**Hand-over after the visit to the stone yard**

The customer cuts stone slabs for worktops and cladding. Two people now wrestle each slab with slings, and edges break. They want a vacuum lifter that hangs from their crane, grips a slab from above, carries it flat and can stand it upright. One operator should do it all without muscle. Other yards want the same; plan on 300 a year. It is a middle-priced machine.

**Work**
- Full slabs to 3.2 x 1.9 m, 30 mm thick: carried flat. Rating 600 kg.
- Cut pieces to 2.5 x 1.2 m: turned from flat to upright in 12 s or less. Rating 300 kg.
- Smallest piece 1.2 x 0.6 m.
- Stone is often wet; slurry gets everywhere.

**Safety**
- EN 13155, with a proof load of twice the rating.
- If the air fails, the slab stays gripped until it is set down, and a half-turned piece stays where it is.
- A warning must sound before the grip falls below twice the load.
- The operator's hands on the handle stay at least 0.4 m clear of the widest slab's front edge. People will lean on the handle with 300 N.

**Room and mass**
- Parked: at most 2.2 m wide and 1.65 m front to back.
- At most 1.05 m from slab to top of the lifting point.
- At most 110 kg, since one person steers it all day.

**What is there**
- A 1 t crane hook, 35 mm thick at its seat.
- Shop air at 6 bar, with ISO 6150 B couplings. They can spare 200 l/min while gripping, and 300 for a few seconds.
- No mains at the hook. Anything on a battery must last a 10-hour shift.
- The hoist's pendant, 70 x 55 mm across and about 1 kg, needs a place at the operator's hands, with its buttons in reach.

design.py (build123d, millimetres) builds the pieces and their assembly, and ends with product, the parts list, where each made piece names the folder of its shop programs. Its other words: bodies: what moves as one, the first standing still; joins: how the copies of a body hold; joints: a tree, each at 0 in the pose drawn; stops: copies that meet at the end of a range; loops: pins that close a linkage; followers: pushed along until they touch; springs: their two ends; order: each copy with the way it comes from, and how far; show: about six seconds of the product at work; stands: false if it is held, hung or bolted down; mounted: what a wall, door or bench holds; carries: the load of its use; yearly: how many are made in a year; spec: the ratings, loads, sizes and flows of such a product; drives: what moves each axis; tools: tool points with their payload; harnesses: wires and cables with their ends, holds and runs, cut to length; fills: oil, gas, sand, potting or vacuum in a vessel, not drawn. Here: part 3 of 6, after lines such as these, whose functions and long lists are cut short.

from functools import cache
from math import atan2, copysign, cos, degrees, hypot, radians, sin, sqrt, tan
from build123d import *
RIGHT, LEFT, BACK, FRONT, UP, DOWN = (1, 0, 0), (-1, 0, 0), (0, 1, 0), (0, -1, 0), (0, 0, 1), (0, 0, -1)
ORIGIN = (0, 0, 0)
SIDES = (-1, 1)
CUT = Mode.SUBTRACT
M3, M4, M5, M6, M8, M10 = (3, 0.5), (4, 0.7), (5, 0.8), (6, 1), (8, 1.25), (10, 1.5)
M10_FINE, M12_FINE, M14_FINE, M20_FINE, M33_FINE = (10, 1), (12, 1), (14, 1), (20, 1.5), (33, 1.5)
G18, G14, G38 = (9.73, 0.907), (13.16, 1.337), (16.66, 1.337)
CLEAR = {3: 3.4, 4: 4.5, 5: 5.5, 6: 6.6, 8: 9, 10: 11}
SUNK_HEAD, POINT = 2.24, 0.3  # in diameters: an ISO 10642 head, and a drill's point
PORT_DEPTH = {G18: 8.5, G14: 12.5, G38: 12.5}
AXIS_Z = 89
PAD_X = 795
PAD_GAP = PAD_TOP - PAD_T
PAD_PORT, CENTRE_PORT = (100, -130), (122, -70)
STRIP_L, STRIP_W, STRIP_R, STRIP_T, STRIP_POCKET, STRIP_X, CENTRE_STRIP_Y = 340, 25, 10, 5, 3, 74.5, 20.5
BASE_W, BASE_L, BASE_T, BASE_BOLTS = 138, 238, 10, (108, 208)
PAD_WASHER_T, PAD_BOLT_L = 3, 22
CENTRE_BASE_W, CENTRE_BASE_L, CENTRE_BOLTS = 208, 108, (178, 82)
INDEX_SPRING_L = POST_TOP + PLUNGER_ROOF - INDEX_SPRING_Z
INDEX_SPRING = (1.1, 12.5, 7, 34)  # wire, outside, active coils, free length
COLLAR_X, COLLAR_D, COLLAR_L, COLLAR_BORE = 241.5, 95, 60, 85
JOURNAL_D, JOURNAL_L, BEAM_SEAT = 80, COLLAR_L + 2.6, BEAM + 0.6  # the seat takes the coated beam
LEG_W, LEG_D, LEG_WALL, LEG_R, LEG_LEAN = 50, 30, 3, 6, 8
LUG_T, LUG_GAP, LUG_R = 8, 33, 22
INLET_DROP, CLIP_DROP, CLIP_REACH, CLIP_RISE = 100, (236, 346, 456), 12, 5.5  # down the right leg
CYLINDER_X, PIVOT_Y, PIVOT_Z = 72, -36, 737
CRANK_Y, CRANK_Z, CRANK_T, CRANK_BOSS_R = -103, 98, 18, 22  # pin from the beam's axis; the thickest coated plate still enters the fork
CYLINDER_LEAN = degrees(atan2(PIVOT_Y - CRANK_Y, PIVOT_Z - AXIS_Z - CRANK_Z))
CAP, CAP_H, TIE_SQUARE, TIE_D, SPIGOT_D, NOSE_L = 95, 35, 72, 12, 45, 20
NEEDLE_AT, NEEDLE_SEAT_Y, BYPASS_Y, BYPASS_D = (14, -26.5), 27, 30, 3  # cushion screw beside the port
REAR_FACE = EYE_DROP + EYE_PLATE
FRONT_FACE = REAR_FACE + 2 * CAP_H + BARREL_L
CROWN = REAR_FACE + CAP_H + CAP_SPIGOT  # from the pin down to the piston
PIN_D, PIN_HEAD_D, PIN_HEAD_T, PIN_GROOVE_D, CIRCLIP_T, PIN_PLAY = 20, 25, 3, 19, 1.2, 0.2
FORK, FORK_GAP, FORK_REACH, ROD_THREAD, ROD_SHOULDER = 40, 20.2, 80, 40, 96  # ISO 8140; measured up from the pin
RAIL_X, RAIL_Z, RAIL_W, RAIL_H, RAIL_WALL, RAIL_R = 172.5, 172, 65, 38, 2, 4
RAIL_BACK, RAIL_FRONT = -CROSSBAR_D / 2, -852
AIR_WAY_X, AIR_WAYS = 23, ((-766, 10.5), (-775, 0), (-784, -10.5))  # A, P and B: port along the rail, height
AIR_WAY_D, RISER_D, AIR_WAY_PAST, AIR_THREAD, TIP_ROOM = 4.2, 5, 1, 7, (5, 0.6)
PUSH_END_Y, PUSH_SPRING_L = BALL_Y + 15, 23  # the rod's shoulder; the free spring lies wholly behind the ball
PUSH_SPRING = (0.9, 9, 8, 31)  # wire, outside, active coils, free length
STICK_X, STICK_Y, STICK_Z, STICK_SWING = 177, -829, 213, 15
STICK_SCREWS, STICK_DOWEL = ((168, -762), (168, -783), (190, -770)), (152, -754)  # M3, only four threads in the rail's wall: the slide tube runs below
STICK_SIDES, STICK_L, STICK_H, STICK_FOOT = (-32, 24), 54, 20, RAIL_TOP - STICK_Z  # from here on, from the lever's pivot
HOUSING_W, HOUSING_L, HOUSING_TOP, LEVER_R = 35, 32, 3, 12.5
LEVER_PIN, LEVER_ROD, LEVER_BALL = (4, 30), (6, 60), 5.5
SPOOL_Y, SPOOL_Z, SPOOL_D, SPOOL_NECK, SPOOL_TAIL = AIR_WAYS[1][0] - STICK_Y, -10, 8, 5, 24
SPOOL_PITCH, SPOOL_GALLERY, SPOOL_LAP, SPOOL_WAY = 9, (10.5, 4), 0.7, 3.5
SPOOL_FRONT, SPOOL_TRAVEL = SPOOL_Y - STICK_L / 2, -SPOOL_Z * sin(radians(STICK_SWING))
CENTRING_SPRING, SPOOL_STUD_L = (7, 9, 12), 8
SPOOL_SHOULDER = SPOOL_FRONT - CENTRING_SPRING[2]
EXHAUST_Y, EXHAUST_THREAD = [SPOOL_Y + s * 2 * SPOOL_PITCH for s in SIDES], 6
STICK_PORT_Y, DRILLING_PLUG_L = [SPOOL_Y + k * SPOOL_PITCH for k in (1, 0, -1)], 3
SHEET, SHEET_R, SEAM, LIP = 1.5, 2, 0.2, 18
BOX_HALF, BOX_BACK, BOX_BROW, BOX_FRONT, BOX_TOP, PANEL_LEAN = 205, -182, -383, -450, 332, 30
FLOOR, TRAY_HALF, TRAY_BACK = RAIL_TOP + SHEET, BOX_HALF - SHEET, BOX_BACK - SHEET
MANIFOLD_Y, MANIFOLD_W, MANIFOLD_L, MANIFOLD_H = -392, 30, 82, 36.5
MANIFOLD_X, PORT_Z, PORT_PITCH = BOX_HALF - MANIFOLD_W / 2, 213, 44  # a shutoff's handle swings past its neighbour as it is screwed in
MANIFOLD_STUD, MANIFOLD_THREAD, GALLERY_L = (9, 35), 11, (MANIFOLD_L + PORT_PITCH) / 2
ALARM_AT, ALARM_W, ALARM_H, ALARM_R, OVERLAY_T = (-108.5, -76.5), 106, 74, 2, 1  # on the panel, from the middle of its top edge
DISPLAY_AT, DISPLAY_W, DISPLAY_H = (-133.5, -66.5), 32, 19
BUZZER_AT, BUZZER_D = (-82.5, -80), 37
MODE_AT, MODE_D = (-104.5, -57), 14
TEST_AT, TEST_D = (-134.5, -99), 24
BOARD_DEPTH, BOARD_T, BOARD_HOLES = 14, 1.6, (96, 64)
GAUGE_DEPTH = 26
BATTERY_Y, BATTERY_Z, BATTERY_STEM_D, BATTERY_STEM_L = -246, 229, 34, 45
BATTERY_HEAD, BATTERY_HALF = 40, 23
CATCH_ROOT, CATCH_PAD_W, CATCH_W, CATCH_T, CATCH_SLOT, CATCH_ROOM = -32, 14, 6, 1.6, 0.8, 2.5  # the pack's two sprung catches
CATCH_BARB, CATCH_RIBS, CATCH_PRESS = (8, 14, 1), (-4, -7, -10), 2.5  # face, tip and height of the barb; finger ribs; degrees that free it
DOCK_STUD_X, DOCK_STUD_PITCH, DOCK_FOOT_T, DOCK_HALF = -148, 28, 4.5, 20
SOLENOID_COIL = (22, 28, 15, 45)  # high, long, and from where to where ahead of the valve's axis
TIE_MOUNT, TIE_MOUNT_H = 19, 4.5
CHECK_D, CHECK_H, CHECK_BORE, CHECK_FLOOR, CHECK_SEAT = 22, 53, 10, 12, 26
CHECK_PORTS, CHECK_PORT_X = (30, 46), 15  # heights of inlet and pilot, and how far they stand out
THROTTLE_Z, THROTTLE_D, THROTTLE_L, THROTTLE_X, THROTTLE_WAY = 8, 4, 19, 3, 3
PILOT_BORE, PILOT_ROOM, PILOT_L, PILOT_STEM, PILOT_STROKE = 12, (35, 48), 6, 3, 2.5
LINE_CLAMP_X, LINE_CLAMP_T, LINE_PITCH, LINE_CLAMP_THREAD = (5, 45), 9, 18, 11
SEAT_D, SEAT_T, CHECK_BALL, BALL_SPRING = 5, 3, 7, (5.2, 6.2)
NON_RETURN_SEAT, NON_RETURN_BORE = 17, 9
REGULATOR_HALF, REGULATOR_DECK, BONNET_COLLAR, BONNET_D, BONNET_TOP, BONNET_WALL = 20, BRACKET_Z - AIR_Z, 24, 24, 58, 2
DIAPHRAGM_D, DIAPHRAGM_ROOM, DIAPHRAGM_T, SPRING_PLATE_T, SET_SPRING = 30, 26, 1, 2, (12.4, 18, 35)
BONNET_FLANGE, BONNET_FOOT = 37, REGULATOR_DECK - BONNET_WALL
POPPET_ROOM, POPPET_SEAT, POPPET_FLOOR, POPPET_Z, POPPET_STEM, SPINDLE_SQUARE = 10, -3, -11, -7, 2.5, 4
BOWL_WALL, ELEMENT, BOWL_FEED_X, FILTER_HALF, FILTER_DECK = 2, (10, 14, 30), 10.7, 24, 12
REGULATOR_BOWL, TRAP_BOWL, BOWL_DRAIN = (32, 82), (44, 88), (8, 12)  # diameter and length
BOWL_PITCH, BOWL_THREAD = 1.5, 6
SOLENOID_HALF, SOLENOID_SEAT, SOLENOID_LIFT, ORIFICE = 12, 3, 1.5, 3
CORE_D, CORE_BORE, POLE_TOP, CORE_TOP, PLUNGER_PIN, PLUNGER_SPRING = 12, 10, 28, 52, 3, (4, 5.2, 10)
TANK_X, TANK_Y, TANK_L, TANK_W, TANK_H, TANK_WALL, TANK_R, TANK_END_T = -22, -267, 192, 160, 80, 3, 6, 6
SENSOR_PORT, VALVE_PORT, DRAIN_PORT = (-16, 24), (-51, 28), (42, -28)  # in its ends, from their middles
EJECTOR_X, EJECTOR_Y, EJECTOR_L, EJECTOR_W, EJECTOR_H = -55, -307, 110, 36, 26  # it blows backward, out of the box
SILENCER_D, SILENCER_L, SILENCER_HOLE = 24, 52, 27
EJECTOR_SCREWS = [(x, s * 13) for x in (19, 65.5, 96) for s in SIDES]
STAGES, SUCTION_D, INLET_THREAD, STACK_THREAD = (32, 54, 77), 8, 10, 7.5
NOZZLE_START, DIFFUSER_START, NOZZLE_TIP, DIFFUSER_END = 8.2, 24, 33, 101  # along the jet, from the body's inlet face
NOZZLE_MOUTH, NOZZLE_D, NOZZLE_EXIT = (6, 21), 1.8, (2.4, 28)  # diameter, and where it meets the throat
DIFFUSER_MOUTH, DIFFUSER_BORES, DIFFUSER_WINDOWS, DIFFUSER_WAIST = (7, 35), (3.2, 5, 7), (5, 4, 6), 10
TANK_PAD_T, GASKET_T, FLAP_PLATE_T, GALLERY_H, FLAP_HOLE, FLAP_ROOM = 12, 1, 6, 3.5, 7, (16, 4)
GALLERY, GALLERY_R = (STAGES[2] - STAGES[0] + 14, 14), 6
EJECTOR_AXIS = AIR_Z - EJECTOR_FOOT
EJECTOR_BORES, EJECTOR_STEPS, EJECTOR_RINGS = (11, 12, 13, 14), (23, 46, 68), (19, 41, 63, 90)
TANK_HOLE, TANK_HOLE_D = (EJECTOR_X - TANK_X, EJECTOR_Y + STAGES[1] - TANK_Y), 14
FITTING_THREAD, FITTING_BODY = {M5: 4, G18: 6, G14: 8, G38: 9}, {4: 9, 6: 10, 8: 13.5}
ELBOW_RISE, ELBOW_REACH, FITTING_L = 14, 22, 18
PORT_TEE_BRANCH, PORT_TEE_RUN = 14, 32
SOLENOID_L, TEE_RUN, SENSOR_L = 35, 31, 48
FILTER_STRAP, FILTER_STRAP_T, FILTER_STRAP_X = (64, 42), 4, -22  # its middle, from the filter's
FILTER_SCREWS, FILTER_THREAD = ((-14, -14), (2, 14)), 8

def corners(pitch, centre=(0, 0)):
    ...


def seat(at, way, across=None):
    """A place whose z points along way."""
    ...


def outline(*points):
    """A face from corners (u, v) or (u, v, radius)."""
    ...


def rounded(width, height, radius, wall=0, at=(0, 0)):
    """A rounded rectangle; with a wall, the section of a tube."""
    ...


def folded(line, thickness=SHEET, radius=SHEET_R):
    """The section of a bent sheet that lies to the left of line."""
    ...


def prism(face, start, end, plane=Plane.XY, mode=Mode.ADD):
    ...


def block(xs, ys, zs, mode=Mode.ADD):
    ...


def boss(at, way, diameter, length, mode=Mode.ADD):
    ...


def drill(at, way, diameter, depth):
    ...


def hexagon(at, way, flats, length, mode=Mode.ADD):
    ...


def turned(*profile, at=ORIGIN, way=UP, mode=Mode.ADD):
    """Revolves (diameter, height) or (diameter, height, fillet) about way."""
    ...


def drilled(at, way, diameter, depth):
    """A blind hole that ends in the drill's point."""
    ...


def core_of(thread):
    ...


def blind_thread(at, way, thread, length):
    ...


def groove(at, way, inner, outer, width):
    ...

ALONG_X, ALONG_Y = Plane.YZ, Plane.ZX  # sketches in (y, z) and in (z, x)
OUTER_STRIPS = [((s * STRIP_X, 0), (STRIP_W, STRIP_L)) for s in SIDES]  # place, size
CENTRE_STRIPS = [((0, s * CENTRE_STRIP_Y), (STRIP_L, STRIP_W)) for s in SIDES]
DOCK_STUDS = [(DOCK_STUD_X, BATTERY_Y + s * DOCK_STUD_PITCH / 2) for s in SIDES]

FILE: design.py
@cache
def make_pad_manifold():
    """Two G1/4 ports go right through and one enters from above; a gallery joins them. +x is outward."""
    z = PORT_Z - FLOOR
    with BuildPart() as part:
        Box(MANIFOLD_W, MANIFOLD_L, MANIFOLD_H, align=(Align.CENTER, Align.CENTER, Align.MIN))
        for s in SIDES:
            drill((-MANIFOLD_W / 2, s * PORT_PITCH / 2, z), RIGHT, G14[0], MANIFOLD_W)
            drill((MANIFOLD_STUD[0], s * MANIFOLD_STUD[1], 0), UP, CLEAR[5], MANIFOLD_H)
        drilled((0, -MANIFOLD_L / 2, z), BACK, core_of(G18), GALLERY_L)
        drill((0, -MANIFOLD_L / 2, z), BACK, G18[0], PORT_DEPTH[G18])
        blind_thread((0, 0, MANIFOLD_H), DOWN, G14, MANIFOLD_THREAD)
    return part.part


# ---------------------------------------------------------------- tank and ejector

@cache
def make_tank_shell():
    with BuildPart() as part:
        prism(rounded(TANK_W, TANK_H, TANK_R, TANK_WALL), -TANK_L / 2, TANK_L / 2, ALONG_X)
        drill((*TANK_HOLE, 0), UP, TANK_HOLE_D, TANK_H)
    return part.part


def tank_end(*ports):
    with BuildPart() as part:
        prism(rounded(TANK_W - TANK_WALL, TANK_H - TANK_WALL, TANK_R - TANK_WALL / 2), -TANK_END_T / 2, TANK_END_T / 2, ALONG_X)
        for port in ports:
            drill((-TANK_END_T / 2, *port), RIGHT, G14[0], TANK_END_T)
    return part.part


@cache
def make_left_tank_end():
    return tank_end(SENSOR_PORT, VALVE_PORT)


@cache
def make_right_tank_end():
    return tank_end(DRAIN_PORT)


@cache
def make_filter_strap():
    """Welded on the tank's top; the vacuum filter hangs under its free end. The origin is on the filter's axis."""
    with BuildPart() as part:
        prism(rounded(*FILTER_STRAP, 5, at=(FILTER_STRAP_X, 0)), 0, FILTER_STRAP_T)
        for x, y in FILTER_SCREWS:
            drill((x, y, 0), UP, CLEAR[4], FILTER_STRAP_T)
    return part.part


def ejector_layer(thickness, screws=EJECTOR_SCREWS):
    """The outline that the whole stack shares; x runs with the jet."""
    block((0, EJECTOR_L), (-EJECTOR_W / 2, EJECTOR_W / 2), (0, thickness))
    for x, y in screws:
        drill((x, y, 0), UP, CLEAR[4], thickness)


def gallery():
    return rounded(*GALLERY, GALLERY_R, at=((STAGES[0] + STAGES[2]) / 2, 0))


@cache
def make_tank_pad():
    """Welded all round. The tank's vacuum reaches its underside, so the screw holes are blind."""
    with BuildPart() as part:
        ejector_layer(TANK_PAD_T, ())
        for x, y in EJECTOR_SCREWS:
            blind_thread((x, y, TANK_PAD_T), DOWN, M4, STACK_THREAD)
        drill((STAGES[1], 0, 0), UP, G14[0], TANK_PAD_T)
    return part.part


@cache
def make_tank_gasket():
    with BuildPart() as part:
        ejector_layer(GASKET_T)
        prism(gallery(), 0, GASKET_T, mode=CUT)
    return part.part


@cache
def make_flap_plate():
    with BuildPart() as part:
        ejector_layer(FLAP_PLATE_T)
        prism(gallery(), 0, GALLERY_H, mode=CUT)
        for x in STAGES:
            drill((x, 0, 0), UP, FLAP_HOLE, FLAP_PLATE_T)
    return part.part


@cache
def make_flap_gasket():
    """The flaps of the second and third stage lift while much air flows, and shut as the vacuum deepens."""
    with BuildPart() as part:
        ejector_layer(GASKET_T)
        drill((STAGES[0], 0, 0), UP, SUCTION_D, GASKET_T)
        with BuildSketch():
            with Locations(*[(x, 0) for x in STAGES[1:]]):
                Circle(7)
                Circle(5.5, mode=CUT)
                Rectangle(8, 5, align=(Align.MAX, Align.CENTER), mode=CUT)
        extrude(amount=GASKET_T, mode=CUT)
    return part.part


@cache
def make_ejector_body():
    """The bore is stepped, so that no O-ring rubs over a suction hole on its way in."""
    inlet, outlet = (0, 0, EJECTOR_AXIS), (EJECTOR_L, 0, EJECTOR_AXIS)
    with BuildPart() as part:
        ejector_layer(EJECTOR_H)
        drill(inlet, RIGHT, EJECTOR_BORES[0], EJECTOR_L)
        for bore, step in zip(EJECTOR_BORES[1:], EJECTOR_STEPS):
            drilled(outlet, LEFT, bore, EJECTOR_L - step)
        blind_thread(inlet, RIGHT, G14, INLET_THREAD)
        blind_thread(outlet, LEFT, G38, PORT_DEPTH[G38])
        for x in STAGES:
            drill((x, 0, 0), UP, SUCTION_D, EJECTOR_AXIS)
        for x in STAGES[1:]:
            drill((x, 0, 0), UP, *FLAP_ROOM)
    return part.part


def ring_groove(k):
    groove((EJECTOR_RINGS[k], 0, 0), RIGHT, EJECTOR_BORES[k] - 2.4, EJECTOR_BORES[k] + 1, 2)


@cache
def make_ejector_nozzle():
    """Passes 170 l/min at 5 bar. Nozzle and diffuser lie shut in between the inlet's elbow and the silencer."""
    body = EJECTOR_BORES[0] - 0.1
    with BuildPart() as part:
        turned((NOZZLE_D, NOZZLE_START), (body - 0.6, NOZZLE_START), (body, NOZZLE_START + 0.3), (body, DIFFUSER_START - 0.3), (body - 0.6, DIFFUSER_START),
               (6, DIFFUSER_START), (4, NOZZLE_TIP), (NOZZLE_D, NOZZLE_TIP), way=RIGHT)
        drilled((NOZZLE_START, 0, 0), RIGHT, NOZZLE_MOUTH[0], NOZZLE_MOUTH[1] - NOZZLE_START)
        drilled((NOZZLE_TIP, 0, 0), LEFT, NOZZLE_EXIT[0], NOZZLE_TIP - NOZZLE_EXIT[1])
        ring_groove(0)
    return part.part


@cache
def make_ejector_diffuser():
    """One piece, so that the three stages stay in line."""
    first, second, third = (bore - 0.1 for bore in EJECTOR_BORES[1:])
    with BuildPart() as part:
        turned((DIFFUSER_BORES[0], DIFFUSER_START), (first, DIFFUSER_START), (first, STAGES[1]), (second, STAGES[1]), (second, STAGES[2]), (third, STAGES[2]),
               (third, DIFFUSER_END), (DIFFUSER_BORES[0], DIFFUSER_END), way=RIGHT)
        drilled((DIFFUSER_START, 0, 0), RIGHT, DIFFUSER_MOUTH[0], DIFFUSER_MOUTH[1] - DIFFUSER_START)
        for bore, x in zip(DIFFUSER_BORES[1:], STAGES[1:]):
            drilled((DIFFUSER_END, 0, 0), LEFT, bore, DIFFUSER_END - x)
        for k, (a, b) in enumerate(zip((DIFFUSER_START, *EJECTOR_RINGS[1:]), EJECTOR_RINGS[1:]), 1):
            groove(((a + b) / 2, 0, 0), RIGHT, DIFFUSER_WAIST, third + 1, b - a - 6)
            ring_groove(k)
        for x, window in zip(STAGES, DIFFUSER_WINDOWS):
            drill((x, 0, -third), UP, window, 2 * third)
    return part.part


# ---------------------------------------------------------------- bought valves and instruments

@cache
def make_joystick_valve():
    """5/3, with three M5 ports in its base. From the back, its galleries are exhaust, A, P, B and exhaust. The origin is on the lever's pivot."""
    left, right = STICK_SIDES
    deck, port_x = STICK_FOOT + STICK_H, RAIL_X + AIR_WAY_X - STICK_X
    with BuildPart() as part:
        prism(rounded(right - left, STICK_L, 1.5, at=((left + right) / 2, SPOOL_Y)), STICK_FOOT, deck)
        with Locations(*[(x - STICK_X, y - STICK_Y, deck) for x, y in STICK_SCREWS]):
            CounterBoreHole(CLEAR[3] / 2, 3, 6)
        drill((STICK_DOWEL[0] - STICK_X, STICK_DOWEL[1] - STICK_Y, deck), DOWN, 4, 2)
        for y in EXHAUST_Y:
            drill((left, y, SPOOL_Z), RIGHT, SPOOL_WAY, right - left)
            for x, way in zip(STICK_SIDES, (RIGHT, LEFT)):
                drill((x, y, SPOOL_Z), way, G18[0], EXHAUST_THREAD)
        # Spool bore with its vented end, galleries and ports
        boss((0, SPOOL_FRONT + STICK_L, SPOOL_Z), BACK, SPOOL_D + 6, 3)
        drill((0, SPOOL_FRONT, SPOOL_Z), BACK, SPOOL_D, STICK_L)
        drill((0, SPOOL_Y, SPOOL_Z), BACK, 1.5, STICK_L)
        for k in range(-2, 3):
            groove((0, SPOOL_Y + k * SPOOL_PITCH, SPOOL_Z), BACK, SPOOL_NECK, *SPOOL_GALLERY)
        for y in STICK_PORT_Y:  # each is drilled from the side into its gallery, and plugged there
            drill((port_x, y, STICK_FOOT), UP, M5[0], AIR_THREAD)
            drill((port_x, y, STICK_FOOT), UP, core_of(M5), SPOOL_Z + 2 - STICK_FOOT)
            drill((right, y, SPOOL_Z), LEFT, SPOOL_WAY, right)
    return part.part


@cache
def make_joystick_housing():
    front, spring = -HOUSING_L / 2, CENTRING_SPRING[1] + 0.6
    with BuildPart() as part:
        prism(rounded(HOUSING_W, SPOOL_FRONT - front, 1.5, at=(0, (SPOOL_FRONT + front) / 2)), STICK_FOOT, STICK_FOOT + STICK_H)
        prism(rounded(HOUSING_W, HOUSING_L, 1.5), STICK_FOOT, HOUSING_TOP)
        Sphere(LEVER_R + 0.1, mode=CUT)  # the inside
        drill((0, SPOOL_FRONT, SPOOL_Z), FRONT, SPOOL_D + 0.1, SPOOL_FRONT + LEVER_R - 1)
        drill((0, SPOOL_FRONT, SPOOL_Z), FRONT, spring, CENTRING_SPRING[2])
        drill((-LEVER_PIN[1] / 2, 0, 0), RIGHT, LEVER_PIN[0], HOUSING_W)
    return part.part


@cache
def make_joystick_lever():
    with BuildPart() as part:
        Sphere(LEVER_R)
        block((-LEVER_R, LEVER_R), (-LEVER_R, LEVER_R), (-LEVER_R, -2), CUT)
        turned((0, 6.5), (24, 6.5, 1), (20.5, 25, 2), (15.5, 28, 2), (15.5, 36), (21, 76, 4), (0, 77))
        drill(ORIGIN, UP, *LEVER_ROD)  # moulded on its stem
        drill((0, 0, -LEVER_PIN[0]), UP, 2 * LEVER_PIN[0], 2 * LEVER_PIN[0])
        drill((-LEVER_PIN[1] / 2, 0, 0), RIGHT, LEVER_PIN[0] + 0.2, LEVER_PIN[1])
    return part.part


@cache
def make_joystick_stem():
    """Its ball shifts the spool."""
    (rod, top), (pin, length) = LEVER_ROD, LEVER_PIN
    with BuildPart() as part:
        turned((0, SPOOL_Z), (3.2, SPOOL_Z), (3.2, -pin - 2), (2 * pin, -pin), (2 * pin, pin), (rod, pin), (rod, top), (0, top))
        with Locations((0, 0, SPOOL_Z)):
            Sphere(LEVER_BALL / 2)
        drill((-length / 2, 0, 0), RIGHT, pin + 0.05, length)
    return part.part


@cache
def make_spool():
    """Lapped into its bore. Centred, it shuts P and vents A and B, so that the holding valves close; shifted, it feeds one and vents the other."""
    land, middle, outer = SPOOL_D - 0.01, SPOOL_GALLERY[1] / 2 + SPOOL_LAP, 2 * SPOOL_PITCH
    with BuildPart() as part:
        boss((0, SPOOL_FRONT, 0), BACK, land, STICK_L / 2 + SPOOL_TAIL)
        boss((0, SPOOL_SHOULDER, 0), BACK, SPOOL_NECK + 1, CENTRING_SPRING[2])
        boss((0, SPOOL_SHOULDER, 0), FRONT, M4[0], SPOOL_STUD_L)
        for s in SIDES:
            groove((0, SPOOL_Y + s * (middle + outer) / 2, 0), BACK, SPOOL_NECK, SPOOL_D + 1, outer - middle)
    return part.part


@cache
def make_spool_eye():
    with BuildPart() as part:
        boss((0, SPOOL_SHOULDER, 0), FRONT, SPOOL_D - 0.1, SPOOL_SHOULDER + LEVER_BALL)
        drill((0, SPOOL_SHOULDER, 0), FRONT, M4[0], SPOOL_STUD_L)
        drill((0, 0, -SPOOL_D), UP, LEVER_BALL + 0.1, 2 * SPOOL_D)
    return part.part


@cache
def make_exhaust_throttle():
    """Left wide open, as a silencer: the speed is set at the cylinders."""
    with BuildPart() as part:
        boss(ORIGIN, DOWN, G18[0], EXHAUST_THREAD - 0.5)
        hexagon(ORIGIN, UP, 14, 8)
        turned((0, 8), (13, 8), (12, 26), (5, 26), (5, 36), (12, 36), (12, 43, 1), (0, 43))
        hexagon((0, 0, 26), UP, 10, 4)
        drill((0, 0, -EXHAUST_THREAD), UP, SPOOL_WAY, EXHAUST_THREAD + 20)
        drill((0, 0, 17), FRONT, 2, 7)  # needle and pores are drawn as one hole
    return part.part


SHUTOFF_PIVOT, SHUTOFF_L = 23, 74


@cache
def make_shutoff_valve():
    with BuildPart() as part:
        turned((0, -8), (G14[0], -8), (G14[0], 0), (17, 0), (17, 10), (21, 11), (21, 50), (12, 54), (12, 57), (16, 58), (16, SHUTOFF_L - 1), (14, SHUTOFF_L), (0, SHUTOFF_L), way=RIGHT)
        hexagon(ORIGIN, RIGHT, 19, 8)
        hexagon((12, 0, 0), RIGHT, 21, 36)
        boss((SHUTOFF_PIVOT, 0, 0), UP, 13, 13)
        drill((-8, 0, 0), RIGHT, 8, SHUTOFF_L + 8)
        drill((SHUTOFF_PIVOT, 0, 0), UP, 6.1, 13)
        with Locations((SHUTOFF_PIVOT, 0, 0)):
            Sphere(7.05, mode=CUT)
    return part.part


@cache
def make_shutoff_handle():
    with BuildPart() as part:
        Sphere(7)
        boss(ORIGIN, UP, 6, 14)
        drill((-8, 0, 0), RIGHT, 8, 16)
        prism(outline((-8, -7, 5), (26, -4, 2), (26, 4, 2), (-8, 7, 5)), 13.1, 29)
        fillet(part.edges().group_by(Axis.Z)[-1], 1.5)
    return part.part


@cache
def make_regulator():
    """Air enters at +x, sinks into the bowl, rises through the element and past the poppet, and leaves at -x. The gauge port looks forward."""
    half, deck = REGULATOR_HALF, REGULATOR_DECK
    with BuildPart() as part:
        prism(rounded(2 * half, 2 * half, 4), -deck, deck)
        for s in SIDES:
            drill((s * half, 0, 0), (-s, 0, 0), G14[0], 10)
        drill((0, -half, 0), BACK, G18[0], 8)
        drill((BOWL_FEED_X, 0, 0), DOWN, SEAT_D + 2, deck)
        drill(ORIGIN, DOWN, SEAT_D, deck)
        drill((0, 0, POPPET_SEAT), DOWN, POPPET_ROOM, POPPET_SEAT - POPPET_FLOOR)
        drill((0, 0, -1), UP, POPPET_ROOM, SEAT_D + 1)
        drill((0, 0, 2), LEFT, SEAT_D, half)
        drill((0, 0, 2), FRONT, 3, half)
        drill(ORIGIN, UP, POPPET_STEM + 0.5, deck)  # the outlet's pressure reaches the diaphragm along the stem
        drill((0, 0, deck), DOWN, BONNET_FLANGE, BONNET_WALL)
        drill((0, 0, BONNET_FOOT), DOWN, DIAPHRAGM_ROOM, 3 * DIAPHRAGM_T)
        drill((0, 0, BONNET_FOOT), DOWN, DIAPHRAGM_D, DIAPHRAGM_T)
        bowl_neck(REGULATOR_BOWL[0], -deck)
    return part.part


@cache
def make_regulator_bonnet():
    bore, roof, spindle = BONNET_D - 2 * BONNET_WALL, BONNET_TOP - BONNET_WALL, M6[0] + 0.2
    with BuildPart() as part:
        turned((DIAPHRAGM_ROOM, BONNET_FOOT), (BONNET_FLANGE, BONNET_FOOT), (BONNET_FLANGE, REGULATOR_DECK), (M33_FINE[0], REGULATOR_DECK), (M33_FINE[0], BONNET_COLLAR),
               (BONNET_D, BONNET_COLLAR), (BONNET_D, BONNET_TOP), (spindle, BONNET_TOP), (spindle, roof), (bore, roof), (bore, BONNET_COLLAR - BONNET_WALL))
    return part.part


@cache
def make_regulator_poppet():
    """The set spring holds it open until the outlet's pressure lifts the diaphragm."""
    with BuildPart() as part:
        boss(ORIGIN, UP, POPPET_ROOM - 2.5, POPPET_SEAT - 1 - POPPET_Z)
        boss(ORIGIN, UP, POPPET_STEM, BONNET_FOOT - DIAPHRAGM_T - POPPET_Z)
    return part.part


def spindle_square():
    return rounded(SPINDLE_SQUARE, SPINDLE_SQUARE, 0.3)


@cache
def make_regulator_spindle():
    """The origin is on the bonnet's top."""
    with BuildPart() as part:
        boss(ORIGIN, DOWN, M6[0], SET_SPRING[2])
        boss((0, 0, -BONNET_WALL), DOWN, 2 * M6[0], BONNET_WALL)
        prism(spindle_square(), 0, SPINDLE_SQUARE)
    return part.part

def bowl_neck(diameter, z):
    """Under a filter's head: the threaded skirt for its bowl, and the nipple for its element."""
    for inner, outer in ((diameter, diameter + 3.5), (SEAT_D + 2, ELEMENT[0])):
        turned((inner, z), (outer, z), (outer, z - BOWL_THREAD), (inner, z - BOWL_THREAD))


@cache
def make_filter_bowl(diameter, depth):
    inside = diameter - 2 * BOWL_WALL
    with BuildPart() as part:
        turned((inside, 0), (diameter, 0), (diameter, -depth, 8), (0, -depth), (0, BOWL_WALL - depth), (inside, BOWL_WALL - depth, 8 - BOWL_WALL))
        boss((0, 0, -depth), DOWN, *BOWL_DRAIN)  # its twist drain, drawn shut
    return part.part


@cache
def make_filter_element():
    inner, outer, length = ELEMENT
    with BuildPart() as part:  # the pores are drawn as eight holes
        boss(ORIGIN, DOWN, outer, length)
        drill(ORIGIN, DOWN, inner, length - BOWL_WALL)
        with Locations(*[seat((0, 0, -k * length / 3), way) for k in (1, 2) for way in (RIGHT, BACK)]):
            Cylinder(1.5, outer + 1, mode=CUT)
    return part.part


@cache
def make_regulator_knob():
    bore, roof = BONNET_D + 0.1, BONNET_TOP - BONNET_COLLAR
    with BuildPart() as part:
        turned((bore, 0), (31, 0), (30, 41, 3), (0, 41), (0, roof), (bore, roof))
        prism(spindle_square(), roof, roof + SPINDLE_SQUARE, mode=CUT)
    return part.part


@cache
def make_branch_tee():
    with BuildPart() as part:
        boss((-8, 0, 0), RIGHT, G14[0], TEE_RUN + 16)
        hexagon(ORIGIN, RIGHT, 17, TEE_RUN)
        boss((TEE_RUN / 2, 0, 0), FRONT, FITTING_BODY[6], ELBOW_REACH)
        drill((-8, 0, 0), RIGHT, 7, TEE_RUN + 16)
        drill((TEE_RUN / 2, 0, 0), FRONT, 4, ELBOW_REACH)
    return part.part


@cache
def make_solenoid_valve():
    """Air comes from +x into the room round the seat, and leaves through the orifice."""
    half, middle = SOLENOID_HALF, SOLENOID_L / 2
    with BuildPart() as part:
        block((0, SOLENOID_L), (-half, half), (-half, half))
        drill((middle, -1, 0), FRONT, CORE_BORE, half)
        drill((SOLENOID_L, -SOLENOID_SEAT - 1, 0), LEFT, ORIFICE + 1, middle)
        boss((middle, 0, 0), FRONT, SEAT_D, SOLENOID_SEAT)
        drill((middle, -SOLENOID_SEAT, 0), BACK, ORIFICE, 3 * SOLENOID_SEAT)
        drill((0, SOLENOID_SEAT, 0), RIGHT, ORIFICE + 1, middle)
        drill(ORIGIN, RIGHT, G14[0], 10)
        drill((SOLENOID_L, 0, 0), LEFT, G14[0], 10)
    return part.part


@cache
def make_solenoid_core():
    """The pole and the tube in which the plunger slides."""
    with BuildPart() as part:
        boss((0, 0, SOLENOID_HALF), UP, CORE_D, CORE_TOP - SOLENOID_HALF)
        drill(ORIGIN, UP, PLUNGER_PIN + 0.2, POLE_TOP)
        drill((0, 0, POLE_TOP), UP, CORE_BORE, CORE_TOP - 4 - POLE_TOP)
        drill((0, 0, POLE_TOP + SOLENOID_LIFT), DOWN, PLUNGER_SPRING[1] + 0.5, PLUNGER_SPRING[2])
    return part.part


@cache
def make_solenoid_plunger():
    """Its spring holds it off the seat; the coil draws it to the pole and shuts the air."""
    face, armature = SOLENOID_SEAT + SOLENOID_LIFT, POLE_TOP + SOLENOID_LIFT
    with BuildPart() as part:
        boss((0, 0, face), UP, SEAT_D + 2, SEAT_T)
        boss((0, 0, face), UP, PLUNGER_PIN, armature - face)
        boss((0, 0, armature), UP, CORE_BORE - 0.2, CORE_TOP - 4 - armature)
    return part.part


@cache
def make_solenoid_coil():
    high, long, near, far = SOLENOID_COIL
    with BuildPart() as part:
        prism(rounded(long, high, 3), near, far)
        boss((0, 0, near), DOWN, CORE_D + 4, near - SOLENOID_HALF)
        drill(ORIGIN, UP, CORE_D + 0.1, far)
    return part.part


@cache
def make_silencer():
    """Its closed shank passes the box's back wall, and it vents outside."""
    reach = EJECTOR_L - DIFFUSER_END
    with BuildPart() as part:  # the felt and its slots are drawn as four holes
        turned((10, -reach), (G38[0], -reach), (G38[0], 0), (SILENCER_D, 0), (SILENCER_D, SILENCER_L, 3), (0, SILENCER_L), (0, SILENCER_L - 4), (10, SILENCER_L - 4))
        for way in (RIGHT, LEFT, BACK, FRONT):
            drill((0, 0, SILENCER_L - 12), way, 6, SILENCER_D)
    return part.part


@cache
def make_non_return_valve():
    """Hangs in the tank. The ejector lifts its ball; when the air fails, spring and atmosphere seat it."""
    foot = -NON_RETURN_SEAT - SEAT_T
    with BuildPart() as part:
        turned((NON_RETURN_BORE, 0), (G14[0], 0), (G14[0], -9), (11, -9), (11, foot), (SEAT_D, foot), (SEAT_D, -NON_RETURN_SEAT), (NON_RETURN_BORE, -NON_RETURN_SEAT))
        block((-G14[0], G14[0]), (-0.8, 0.8), (-1.5, 0), CUT)
    return part.part


@cache
def make_vacuum_filter():
    """Air from the pads enters at the front, leaves its water and dust in the bowl, and goes on to the slide valve at +x.

    The clear bowl holds 70 ml below the element. It hangs through the tray's floor, where it is watched, drained and unscrewed.
    """
    half = FILTER_HALF
    with BuildPart() as part:
        prism(rounded(2 * half, 2 * half, 8), -FILTER_DECK, FILTER_DECK)
        drill((0, -half, 0), BACK, G14[0], 10)
        drill((half, 0, 0), LEFT, G14[0], 10)
        for x, y in FILTER_SCREWS:  # brass inserts
            drill((x, y, FILTER_DECK), DOWN, M4[0], FILTER_THREAD)
        drill((0, 10 - half, 4), DOWN, 8, 2 * FILTER_DECK)
        drill((0, 0, 4), DOWN, 8, 2 * FILTER_DECK)
        drill(ORIGIN, RIGHT, SEAT_D + 2, half)
        bowl_neck(TRAP_BOWL[0], -FILTER_DECK)
    return part.part


@cache
def make_drain_cock():
    with BuildPart() as part:
        boss(ORIGIN, DOWN, G14[0], TANK_END_T)
        hexagon(ORIGIN, UP, 15, 20)
        turned((0, 0), (9, 0), (9, 20), (15, 20), (15, 28), (0, 28), at=(0, 0, 13), way=RIGHT)
        drill((0, 0, -TANK_END_T), UP, 6, 20)
    return part.part


@cache
def make_holding_valve():
    """Screws into a cylinder's port, so that no hose holds the slab. From the port outward: two throttles, ball, inlet and pilot.

    The outer throttle meters the air out and the inner one meters it in. Their back pressure stays on the cylinder's side of the ball, and the room under the pilot piston is vented.
    """
    floor, roof = PILOT_ROOM
    with BuildPart() as part:
        boss(ORIGIN, DOWN, G38[0], FITTING_THREAD[G38])
        hexagon(ORIGIN, UP, CHECK_D + 2, 4)
        boss(ORIGIN, UP, CHECK_D, CHECK_H)  # with its swivel rings and inserts, and without the lips that let air through each throttle one way only
        boss((CHECK_PORT_X, 0, THROTTLE_Z), LEFT, 2 * THROTTLE_D - 0.5, 2 * CHECK_PORT_X)
        for z in CHECK_PORTS:
            boss((0, 0, z), RIGHT, 13, CHECK_PORT_X)
            drill((0, 0, z), RIGHT, SPOOL_WAY, CHECK_PORT_X)
            drill((CHECK_PORT_X, 0, z), LEFT, G18[0], FITTING_THREAD[G18] + 1.5)
        for s in SIDES:
            drill((s * THROTTLE_X, 0, CHECK_FLOOR), DOWN, THROTTLE_WAY, CHECK_FLOOR + FITTING_THREAD[G38])
            drill((s, 0, THROTTLE_Z), (s, 0, 0), THROTTLE_D, CHECK_PORT_X)
        drill((0, 0, CHECK_FLOOR), UP, CHECK_BORE, CHECK_SEAT - CHECK_FLOOR)
        drill((0, 0, CHECK_SEAT), UP, SEAT_D, CHECK_PORTS[0] + 2 - CHECK_SEAT)
        drill((0, 0, CHECK_SEAT), UP, PILOT_STEM + 0.02, CHECK_H)
        drill((0, 0, floor), UP, PILOT_BORE, roof - floor)
        drill((0, 0, floor + 1), LEFT, 1.5, CHECK_D)
    return part.part


@cache
def make_throttle_needle():
    """Locked by its nut. The origin is on the axis of its passage.

    Each pair of meter-out needles passes 0.33 l/(s bar), for a lift of 8 to 9 seconds. The rod ends' meter-in pair passes only 0.07, so that they fill no faster
    than the cap ends empty: an upright 300 kg slab comes back 7 degrees in the first second, at 16 degrees a second at most. The cap ends' meter-in pair stays open.
    """
    with BuildPart() as part:
        turned((0, -1.5), (1.5, -1.5), (THROTTLE_D, 2), (THROTTLE_D, THROTTLE_L), (0, THROTTLE_L))
        hexagon((0, 0, THROTTLE_L), DOWN, 2, 2, CUT)
    return part.part


@cache
def make_pilot_piston():
    """Air that feeds a cylinder's other end drives it against the ball. Its tail is the button that lets the trapped air off through the throttle."""
    face = PILOT_ROOM[0] + PILOT_STROKE
    with BuildPart() as part:
        boss((0, 0, face), UP, PILOT_BORE - 0.1, PILOT_L)
        boss((0, 0, CHECK_SEAT + 1.5), UP, PILOT_STEM, CHECK_H + PILOT_STROKE - CHECK_SEAT)
        groove((0, 0, face + PILOT_L / 2), UP, PILOT_BORE - 2.4, PILOT_BORE, 2)
    return part.part


@cache
def make_inlet_elbow():
    """A G1/4 bulkhead elbow; the origin is on the leg's front face."""
    with BuildPart() as part:
        block((-10, 10), (-27, -7), (-10, 10))
        chamfer(part.edges(), 0.8)
        boss(ORIGIN, FRONT, 18, 7)
        boss(ORIGIN, BACK, G14[0], LEG_D + 14)
        drill((0, -17, 10), DOWN, G14[0], 8)
        drill((0, -17, -3), UP, 7, 10)
        drill((0, -17, 0), BACK, 6, LEG_D + 31)
    return part.part


@cache
def make_air_plug():
    with BuildPart() as part:  # ISO 6150 B
        turned((5, -7), (G14[0], -7), (G14[0], 0), (14, 0), (14, 2), (11.5, 3), (11.5, 8), (8, 9), (8, 11), (11, 12), (11, 14), (8, 15), (8, 23), (5, 23))
    return part.part


@cache
def make_gauge_case(case):
    with BuildPart() as part:
        turned((3, -GAUGE_DEPTH - 14), (G18[0], -GAUGE_DEPTH - 14), (G18[0], -GAUGE_DEPTH), (case, -GAUGE_DEPTH), (case, 0), (1.11 * case, 0), (1.11 * case - 1, 1.5), (case - 1, 1.5),
               (case - 1, -5), (0, -5), (0, -GAUGE_DEPTH), (3, -GAUGE_DEPTH))
    return part.part


@cache
def make_gauge_dial(case):
    with BuildPart() as part:
        boss((0, 0, -5), UP, case - 1, 1)
        drill((0, 0, -5), UP, 1.6, 1)
        with BuildSketch(Plane.XY.offset(-4)):
            with PolarLocations(0.39 * case, 11, -45, 270, endpoint=True):
                Rectangle(0.12 * case, 0.7)
            with PolarLocations(0.42 * case, 10, -31.5, 243, endpoint=True):
                Rectangle(0.06 * case, 0.5)
        extrude(amount=-0.3, mode=CUT)
    return part.part


@cache
def make_gauge_needle(case):
    with BuildPart() as part:
        prism(outline((-0.12 * case, -1), (0.38 * case, -0.3), (0.38 * case, 0.3), (-0.12 * case, 1)), -3, -2.4)
        turned((0, -5), (1.5, -5), (1.5, -3.9), (4.5, -3.9), (4.5, -2), (0, -2))
    return part.part


@cache
def make_gauge_lens(case):
    with BuildPart() as part:
        boss(ORIGIN, UP, case - 1, 1)
    return part.part


@cache
def make_gauge_clamp(case):
    half, back = case / 2 + 4, -GAUGE_DEPTH - 2
    with BuildPart() as part:
        prism(folded([(-SHEET, half), (back, half), (back, -half), (-SHEET, -half)], radius=1), -8, 8, ALONG_Y)
        drill((0, 0, back), UP, 10, SHEET)
    return part.part


@cache
def make_vacuum_sensor():
    with BuildPart() as part:
        turned((4, -8), (G14[0], -8), (G14[0], 0), (20, 0), (20, 40), (8, 42), (8, SENSOR_L), (0, SENSOR_L), (0, 0), (4, 0))
        hexagon(ORIGIN, UP, 22, 8)
    return part.part


def catch_section(depth, past=0):
    """All that lies within depth of the side of the pack's head and, further in, of its stem."""
    head, stem, tip = BATTERY_HALF, BATTERY_STEM_D / 2, CATCH_BARB[1] + past
    return outline((CATCH_ROOT, head - depth), (-0.5 - depth, head - depth), (-0.5 - depth, stem - depth), (tip, stem - depth), (tip, stem), (-0.5, stem), (-0.5, head), (CATCH_ROOT, head))


@cache
def make_battery():
    """A stem pack, with a pocket for a catch in each side. The origin is on the box's side."""
    half, depth = BATTERY_HALF, CATCH_T + CATCH_ROOM
    pad, tongue = CATCH_PAD_W / 2 + CATCH_SLOT, CATCH_W / 2 + CATCH_SLOT
    pockets = [Plane(ORIGIN, x_dir=RIGHT, z_dir=way) for way in (UP, DOWN)]
    with BuildPart() as part:
        prism(outline((1 - half, -23, 7), (half - 1, -23, 7), (half, 0, 30), (14, 25, 7), (-14, 25, 7), (-half, 0, 30)), -BATTERY_HEAD, -0.5, ALONG_X)
        fillet(part.edges().group_by(Axis.X)[0], 5)
        boss((-0.5, 0, 0), RIGHT, BATTERY_STEM_D, BATTERY_STEM_L + 0.5)
        block((CATCH_ROOT - CATCH_T, CATCH_ROOT), (-half, half), (-CATCH_PAD_W / 2, CATCH_PAD_W / 2))
        for s, plane in zip(SIDES, pockets):
            prism(catch_section(depth, CATCH_SLOT), -tongue, tongue, plane, CUT)
            block((CATCH_ROOT, 0), (s * (half - depth), s * half), (-pad, pad), CUT)
    return part.part


@cache
def make_battery_catch():
    """A sprung tab in the side of the pack's head, which runs on along the stem to a barb in the dock's window.

    Squeezed by 1.1 each, outside the box, the two draw their barbs in by 1.7, and the pack comes out to be charged.
    """
    (face, tip, high), stem = CATCH_BARB, BATTERY_STEM_D / 2
    with BuildPart() as part:
        prism(catch_section(CATCH_T), -CATCH_W / 2, CATCH_W / 2)
        groove((tip / 2, 0, 0), RIGHT, BATTERY_STEM_D - 0.2, BATTERY_STEM_D + 4, tip + 1)
        prism(outline((face, stem - 1), (tip, stem - 1), (face, stem + high)), -CATCH_W / 2, CATCH_W / 2)
        block((CATCH_ROOT, -0.5), (BATTERY_HALF - CATCH_T, BATTERY_HALF), (-CATCH_PAD_W / 2, CATCH_PAD_W / 2))
        for x in CATCH_RIBS:
            boss((x, BATTERY_HALF, -CATCH_PAD_W / 2), UP, 1.5, CATCH_PAD_W)
    return part.part


@cache
def make_battery_dock():
    foot, end, width = FLOOR - BATTERY_Z, BATTERY_STEM_L + 6, (-DOCK_HALF, DOCK_HALF)
    with BuildPart() as part:
        block((2, end), width, (foot, DOCK_HALF))
        block((end, end + 13), width, (foot, foot + DOCK_FOOT_T))
        drill(ORIGIN, RIGHT, BATTERY_STEM_D + 0.4, BATTERY_STEM_L)
        block((CATCH_BARB[0] - 0.2, CATCH_BARB[1] + 1), width, (-CATCH_W / 2 - 0.2, CATCH_W / 2 + 0.2), CUT)
        for x, y in DOCK_STUDS:
            drill((x + BOX_HALF, y - BATTERY_Y, foot), UP, CLEAR[5], DOCK_FOOT_T)
    return part.part


@cache
def make_display():
    with BuildPart() as part:
        Box(DISPLAY_W, DISPLAY_H, BOARD_DEPTH + OVERLAY_T, align=(Align.CENTER, Align.CENTER, Align.MIN))
    return part.part


def panel_round(diameter, proud):
    top = BOARD_DEPTH + OVERLAY_T + proud
    turned((0, 0), (diameter, 0), (diameter, top, 1), (0, top))
    return top


@cache
def make_buzzer():
    with BuildPart() as part:
        drill((0, 0, panel_round(BUZZER_D, 1.5)), DOWN, 4, 3)
    return part.part


@cache
def make_mode_switch():
    with BuildPart() as part:
        top = panel_round(MODE_D, 2)
        block((-1.2, 1.2), (-5.5, 5.5), (top, top + 2))
    return part.part


@cache
def make_test_button():
    with BuildPart() as part:
        groove((0, 0, panel_round(TEST_D, 1.5)), UP, TEST_D - 6, TEST_D - 5, 2)
    return part.part


# ---------------------------------------------------------------- fittings and fasteners

def bore_of(hose):
    return {4: 2.5, 6: 4, 8: 6}[hose]


@cache
def make_straight(thread, hose):
    with BuildPart() as part:
        boss(ORIGIN, DOWN, thread[0], FITTING_THREAD[thread])
        boss(ORIGIN, UP, FITTING_BODY[hose], FITTING_L)
        if FITTING_BODY[hose] < thread[0] + 2:
            hexagon(ORIGIN, UP, round(thread[0] + 3.5), 6)
        drill((0, 0, FITTING_L), DOWN, min(bore_of(hose), thread[0] - 2), 2 * FITTING_L)
    return part.part


@cache
def make_female_straight(thread, hose):
    """The origin is on the end of the thread that it takes."""
    with BuildPart() as part:
        boss((0, 0, FITTING_L), DOWN, FITTING_BODY[hose], FITTING_L + FITTING_THREAD[thread])
        drill(ORIGIN, DOWN, thread[0], FITTING_THREAD[thread])
        drill(ORIGIN, UP, bore_of(hose), FITTING_L)
    return part.part


@cache
def make_elbow(thread, hose, female=False):
    """A swivel elbow whose branch points along x; a female one stands on the end of the thread that it takes."""
    with BuildPart() as part:
        hexagon(ORIGIN, UP, round(thread[0] + 3.5), 5)
        if female:
            hexagon(ORIGIN, DOWN, round(thread[0] + 3.5), FITTING_THREAD[thread])
        boss(ORIGIN, DOWN, thread[0], FITTING_THREAD[thread], CUT if female else Mode.ADD)
        boss(ORIGIN, UP, FITTING_BODY[hose] + 1, ELBOW_RISE + FITTING_BODY[hose] / 2 + 0.5)
        boss((0, 0, ELBOW_RISE), RIGHT, FITTING_BODY[hose], ELBOW_REACH)
        drill((0, 0, ELBOW_RISE + 2), DOWN, bore_of(hose) + 0.5, 2 * ELBOW_RISE)
        drill((0, 0, ELBOW_RISE), RIGHT, bore_of(hose), ELBOW_REACH)
    return part.part


@cache
def make_port_tee(*branches):
    """Feeds a valve of the left cylinder and passes the air on to the right one's."""
    with BuildPart() as part:
        boss(ORIGIN, DOWN, G18[0], FITTING_THREAD[G18])
        hexagon(ORIGIN, UP, 13, 5)
        boss(ORIGIN, UP, FITTING_BODY[6] + 1, PORT_TEE_RUN)
        for way in branches:
            boss((0, 0, PORT_TEE_BRANCH), way, FITTING_BODY[6], FITTING_L)
        for way in branches:
            drill((0, 0, PORT_TEE_BRANCH), way, 3.8, FITTING_L)
        drill((0, 0, PORT_TEE_RUN), DOWN, bore_of(6), 2 * PORT_TEE_RUN)
    return part.part


@cache
def make_hex_plug():
    with BuildPart() as part:
        boss(ORIGIN, DOWN, G14[0], 8)
        boss(ORIGIN, UP, 20, 1.5)
        hexagon(ORIGIN, UP, 17, 7)
    return part.part


@cache
def make_grease_nipple():
    with BuildPart() as part:  # DIN 71412 A
        turned((0, -4.5), (M10_FINE[0], -4.5), (M10_FINE[0], 0), (7, 4), (4.5, 7), (6.5, 9), (4, 11), (0, 11))
        hexagon(ORIGIN, UP, 11, 4)
    return part.part


@cache
def make_hose_clip():
    """A P-clip; the origin is under its screw and the hose runs along y."""
    with BuildPart() as part:
        block((-6, CLIP_REACH), (-6, 6), (0, 1.5))
        boss((CLIP_REACH, -6, CLIP_RISE), BACK, 2 * CLIP_RISE - 0.2, 12)
        drill((CLIP_REACH, -6, CLIP_RISE), BACK, 8, 12)
        drill(ORIGIN, UP, CLEAR[3], 1.5)
    return part.part


@cache
def make_line_clamp():
    """For two hoses that run along x."""
    with BuildPart() as part:
        prism(rounded(12, LINE_PITCH + 10, 2), 0, LINE_CLAMP_T)
        for s in SIDES:
            drill((-6, s * LINE_PITCH / 2, LINE_CLAMP_T / 2), RIGHT, 6, 12)
        drill(ORIGIN, UP, CLEAR[5], LINE_CLAMP_T)
    return part.part


@cache
def make_tie_mount():
    with BuildPart() as part:
        prism(rounded(TIE_MOUNT, TIE_MOUNT, 2), 0, 1.5)
        prism(rounded(9, 9, 1), 0, TIE_MOUNT_H)
        for size in ((10, 4), (4, 10)):
            prism(rounded(*size, 0.2), 1.5, TIE_MOUNT_H - 1.2, mode=CUT)
    return part.part


@cache
def make_grommet():
    with BuildPart() as part:
        turned((8, -2), (13, -2), (15, 0), (12, 0), (12, SHEET), (16, SHEET), (16, SHEET + 2), (8, SHEET + 2))
    return part.part


@cache
def make_cap_screw(size, length):
    head, key = {3: (5.5, 2.5), 4: (7, 3), 5: (8.5, 4), 6: (10, 5), 8: (13, 6), 10: (16, 8)}[size]
    with BuildPart() as part:  # ISO 4762
        turned((0, -length), (size, -length), (size, 0), (head, 0), (head, 0.9 * size), (head - 0.2 * size, size), (0, size))
        hexagon((0, 0, size), DOWN, key, 0.55 * size, CUT)
    return part.part


@cache
def make_button_screw(size, length):
    head, height, key = {3: (5.7, 1.65, 2), 4: (7.6, 2.2, 2.5), 5: (9.5, 2.75, 3), 6: (10.5, 3.3, 4)}[size]
    with BuildPart() as part:  # ISO 7380
        turned((0, -length), (size, -length), (size, 0), (head, 0), (head, height, 0.85 * height), (0, height))
        hexagon((0, 0, height), DOWN, key, 0.6 * height, CUT)
    return part.part


@cache
def make_sunk_screw(size, length):
    with BuildPart() as part:  # ISO 10642
        turned((0, -length), (size, -length), (size, -0.62 * size), (SUNK_HEAD * size, 0), (0, 0))
        hexagon(ORIGIN, DOWN, {4: 2.5, 5: 3, 6: 4}[size], 0.44 * size, CUT)
    return part.part


@cache
def make_set_screw(size, length):
    with BuildPart() as part:  # ISO 4026
        turned((0, -length), (size - 1.2, -length), (size, 0.6 - length), (size, 0), (0, 0))
        hexagon(ORIGIN, DOWN, round(size / 2), 0.4 * length, CUT)
    return part.part


@cache
def make_spring_pin(size, length):
    with BuildPart() as part:  # ISO 8752, with its slit closed by the hole
        turned((0.6 * size, 0), (size - 0.6, 0), (size, -1), (size, 1 - length), (size - 0.6, -length), (0.6 * size, -length))
    return part.part


@cache
def make_weld_stud(size, length):
    with BuildPart() as part:  # ISO 13918 PT
        turned((0, 0), (size + 1.5, 0), (size + 1.5, 0.8), (size, 0.8), (size, length), (0, length))
    return part.part


@cache
def make_pad_bolt():
    with BuildPart() as part:  # ISO 4017
        hexagon(ORIGIN, UP, 16, 6.4)
        turned((0, 0), (19, 0), (19, 5.2), (16, 6.4), (0, 6.4), mode=Mode.INTERSECT)
        boss(ORIGIN, DOWN, M10[0], PAD_BOLT_L)
    return part.part


@cache
def make_nut(size, flats, height):
    with BuildPart() as part:
        hexagon(ORIGIN, UP, flats, height)
        turned((size, 0), (flats - 0.1, 0), (1.2 * flats, 0.06 * flats), (1.2 * flats, height - 0.06 * flats), (flats - 0.1, height), (size, height), mode=Mode.INTERSECT)
    return part.part


@cache
def make_clinch_nut():
    with BuildPart() as part:
        turned((4, -0.9), (5.4, -0.9), (5.4, 0), (7.9, 0), (7.9, 2), (4, 2))
    return part.part


@cache
def make_ring(inner, outer, length):
    """A washer, a disc, a standoff, a ring nut, or the room that a coil spring takes."""
    with BuildPart() as part:
        turned((inner, 0), (outer, 0), (outer, length), (inner, length))
    return part.part


def make_index_spring():
    wire, outer = INDEX_SPRING[:2]
    return make_ring(outer - 2 * wire, outer, INDEX_SPRING_L)


def make_button_spring():
    wire, outer = PUSH_SPRING[:2]
    return make_ring(outer - 2 * wire, outer, PUSH_SPRING_L)


@cache
def make_circlip():
    with BuildPart() as part:  # DIN 471
        boss((1, 0, 0), UP, 25, CIRCLIP_T)
        drill(ORIGIN, UP, PIN_GROOVE_D, CIRCLIP_T)
        block((-PIN_D, 0), (-1, 1), (0, CIRCLIP_T), CUT)
    return part.part


@cache
def make_o_ring(inner, cord):
    with BuildPart() as part:
        Torus((inner + cord) / 2, cord / 2)
    return part.part


@cache
def make_ball(diameter):
    with BuildPart() as part:
        Sphere(diameter / 2)
    return part.part


# ---------------------------------------------------------------- places

def half_turn(side):
    """Leaves the right side as it is and turns the left one about z."""
    return Rot(0, 0, 90 - 90 * side)


CYLINDERS = [Pos(s * CYLINDER_X, PIVOT_Y, PIVOT_Z) * Rot(-CYLINDER_LEAN, 0, 0) for s in SIDES]
REAR_CAPS, PISTONS = ([c * Pos(0, 0, -drop) for c in CYLINDERS] for drop in (REAR_FACE, CROWN))
FRONT_CAPS = [c * Pos(0, 0, -FRONT_FACE) * Rot(0, 180, 0) for c in CYLINDERS]
CAPS = [cap for pair in zip(REAR_CAPS, FRONT_CAPS) for cap in pair]
NEEDLES = [cap * seat((NEEDLE_AT[0], NEEDLE_SEAT_Y, NEEDLE_AT[1]), BACK) for cap in CAPS]
HOLDING_VALVES = [c * seat((0, CAP / 2, -drop), BACK, inward) for c, inward in zip(CYLINDERS, (RIGHT, LEFT)) for drop in (REAR_FACE + CAP_H / 2, FRONT_FACE - CAP_H / 2)]
THROTTLES = [p * seat((s * THROTTLE_X, 0, THROTTLE_Z), (s, 0, 0)) for p in HOLDING_VALVES for s in SIDES]
PORT_TEES, PORT_CROSSES, *PORT_FITTINGS = ([p * seat((CHECK_PORT_X, 0, z), RIGHT) for z in CHECK_PORTS] for p in HOLDING_VALVES)  # each with inlet and pilot
HEAD_PINS = [seat((s * CYLINDER_X - LUG_GAP / 2 - LUG_T, PIVOT_Y, PIVOT_Z), RIGHT) for s in SIDES]
CRANK_PINS = [seat((s * CYLINDER_X - FORK / 2, CRANK_Y, AXIS_Z + CRANK_Z), RIGHT) for s in SIDES]
CIRCLIPS = [p * Pos(0, 0, grip + PIN_PLAY) for pins, grip in ((HEAD_PINS, LUG_GAP + 2 * LUG_T), (CRANK_PINS, FORK)) for p in pins]
DISCS = [seat((s * COLLAR_X + e * JOURNAL_L / 2, 0, AXIS_Z), (e, 0, 0)) for s in SIDES for e in SIDES]
PAD_PORTS = [(s * (PAD_X - PAD_PORT[0]), PAD_PORT[1]) for s in SIDES] + [CENTRE_PORT]
PAD_BOLTS = [p for s in SIDES for p in corners(BASE_BOLTS, (s * PAD_X, 0))] + corners(CENTRE_BOLTS)
STRIPS = [*[Pos(s * PAD_X + x, y, PAD_GAP + STRIP_POCKET) for s in SIDES for (x, y), _ in OUTER_STRIPS],
          *[Pos(*at, PAD_GAP + STRIP_POCKET) * Rot(0, 0, 90) for at, _ in CENTRE_STRIPS]]
END_PLATES = [seat((s * RAIL_X, RAIL_FRONT, RAIL_Z), FRONT) for s in SIDES]
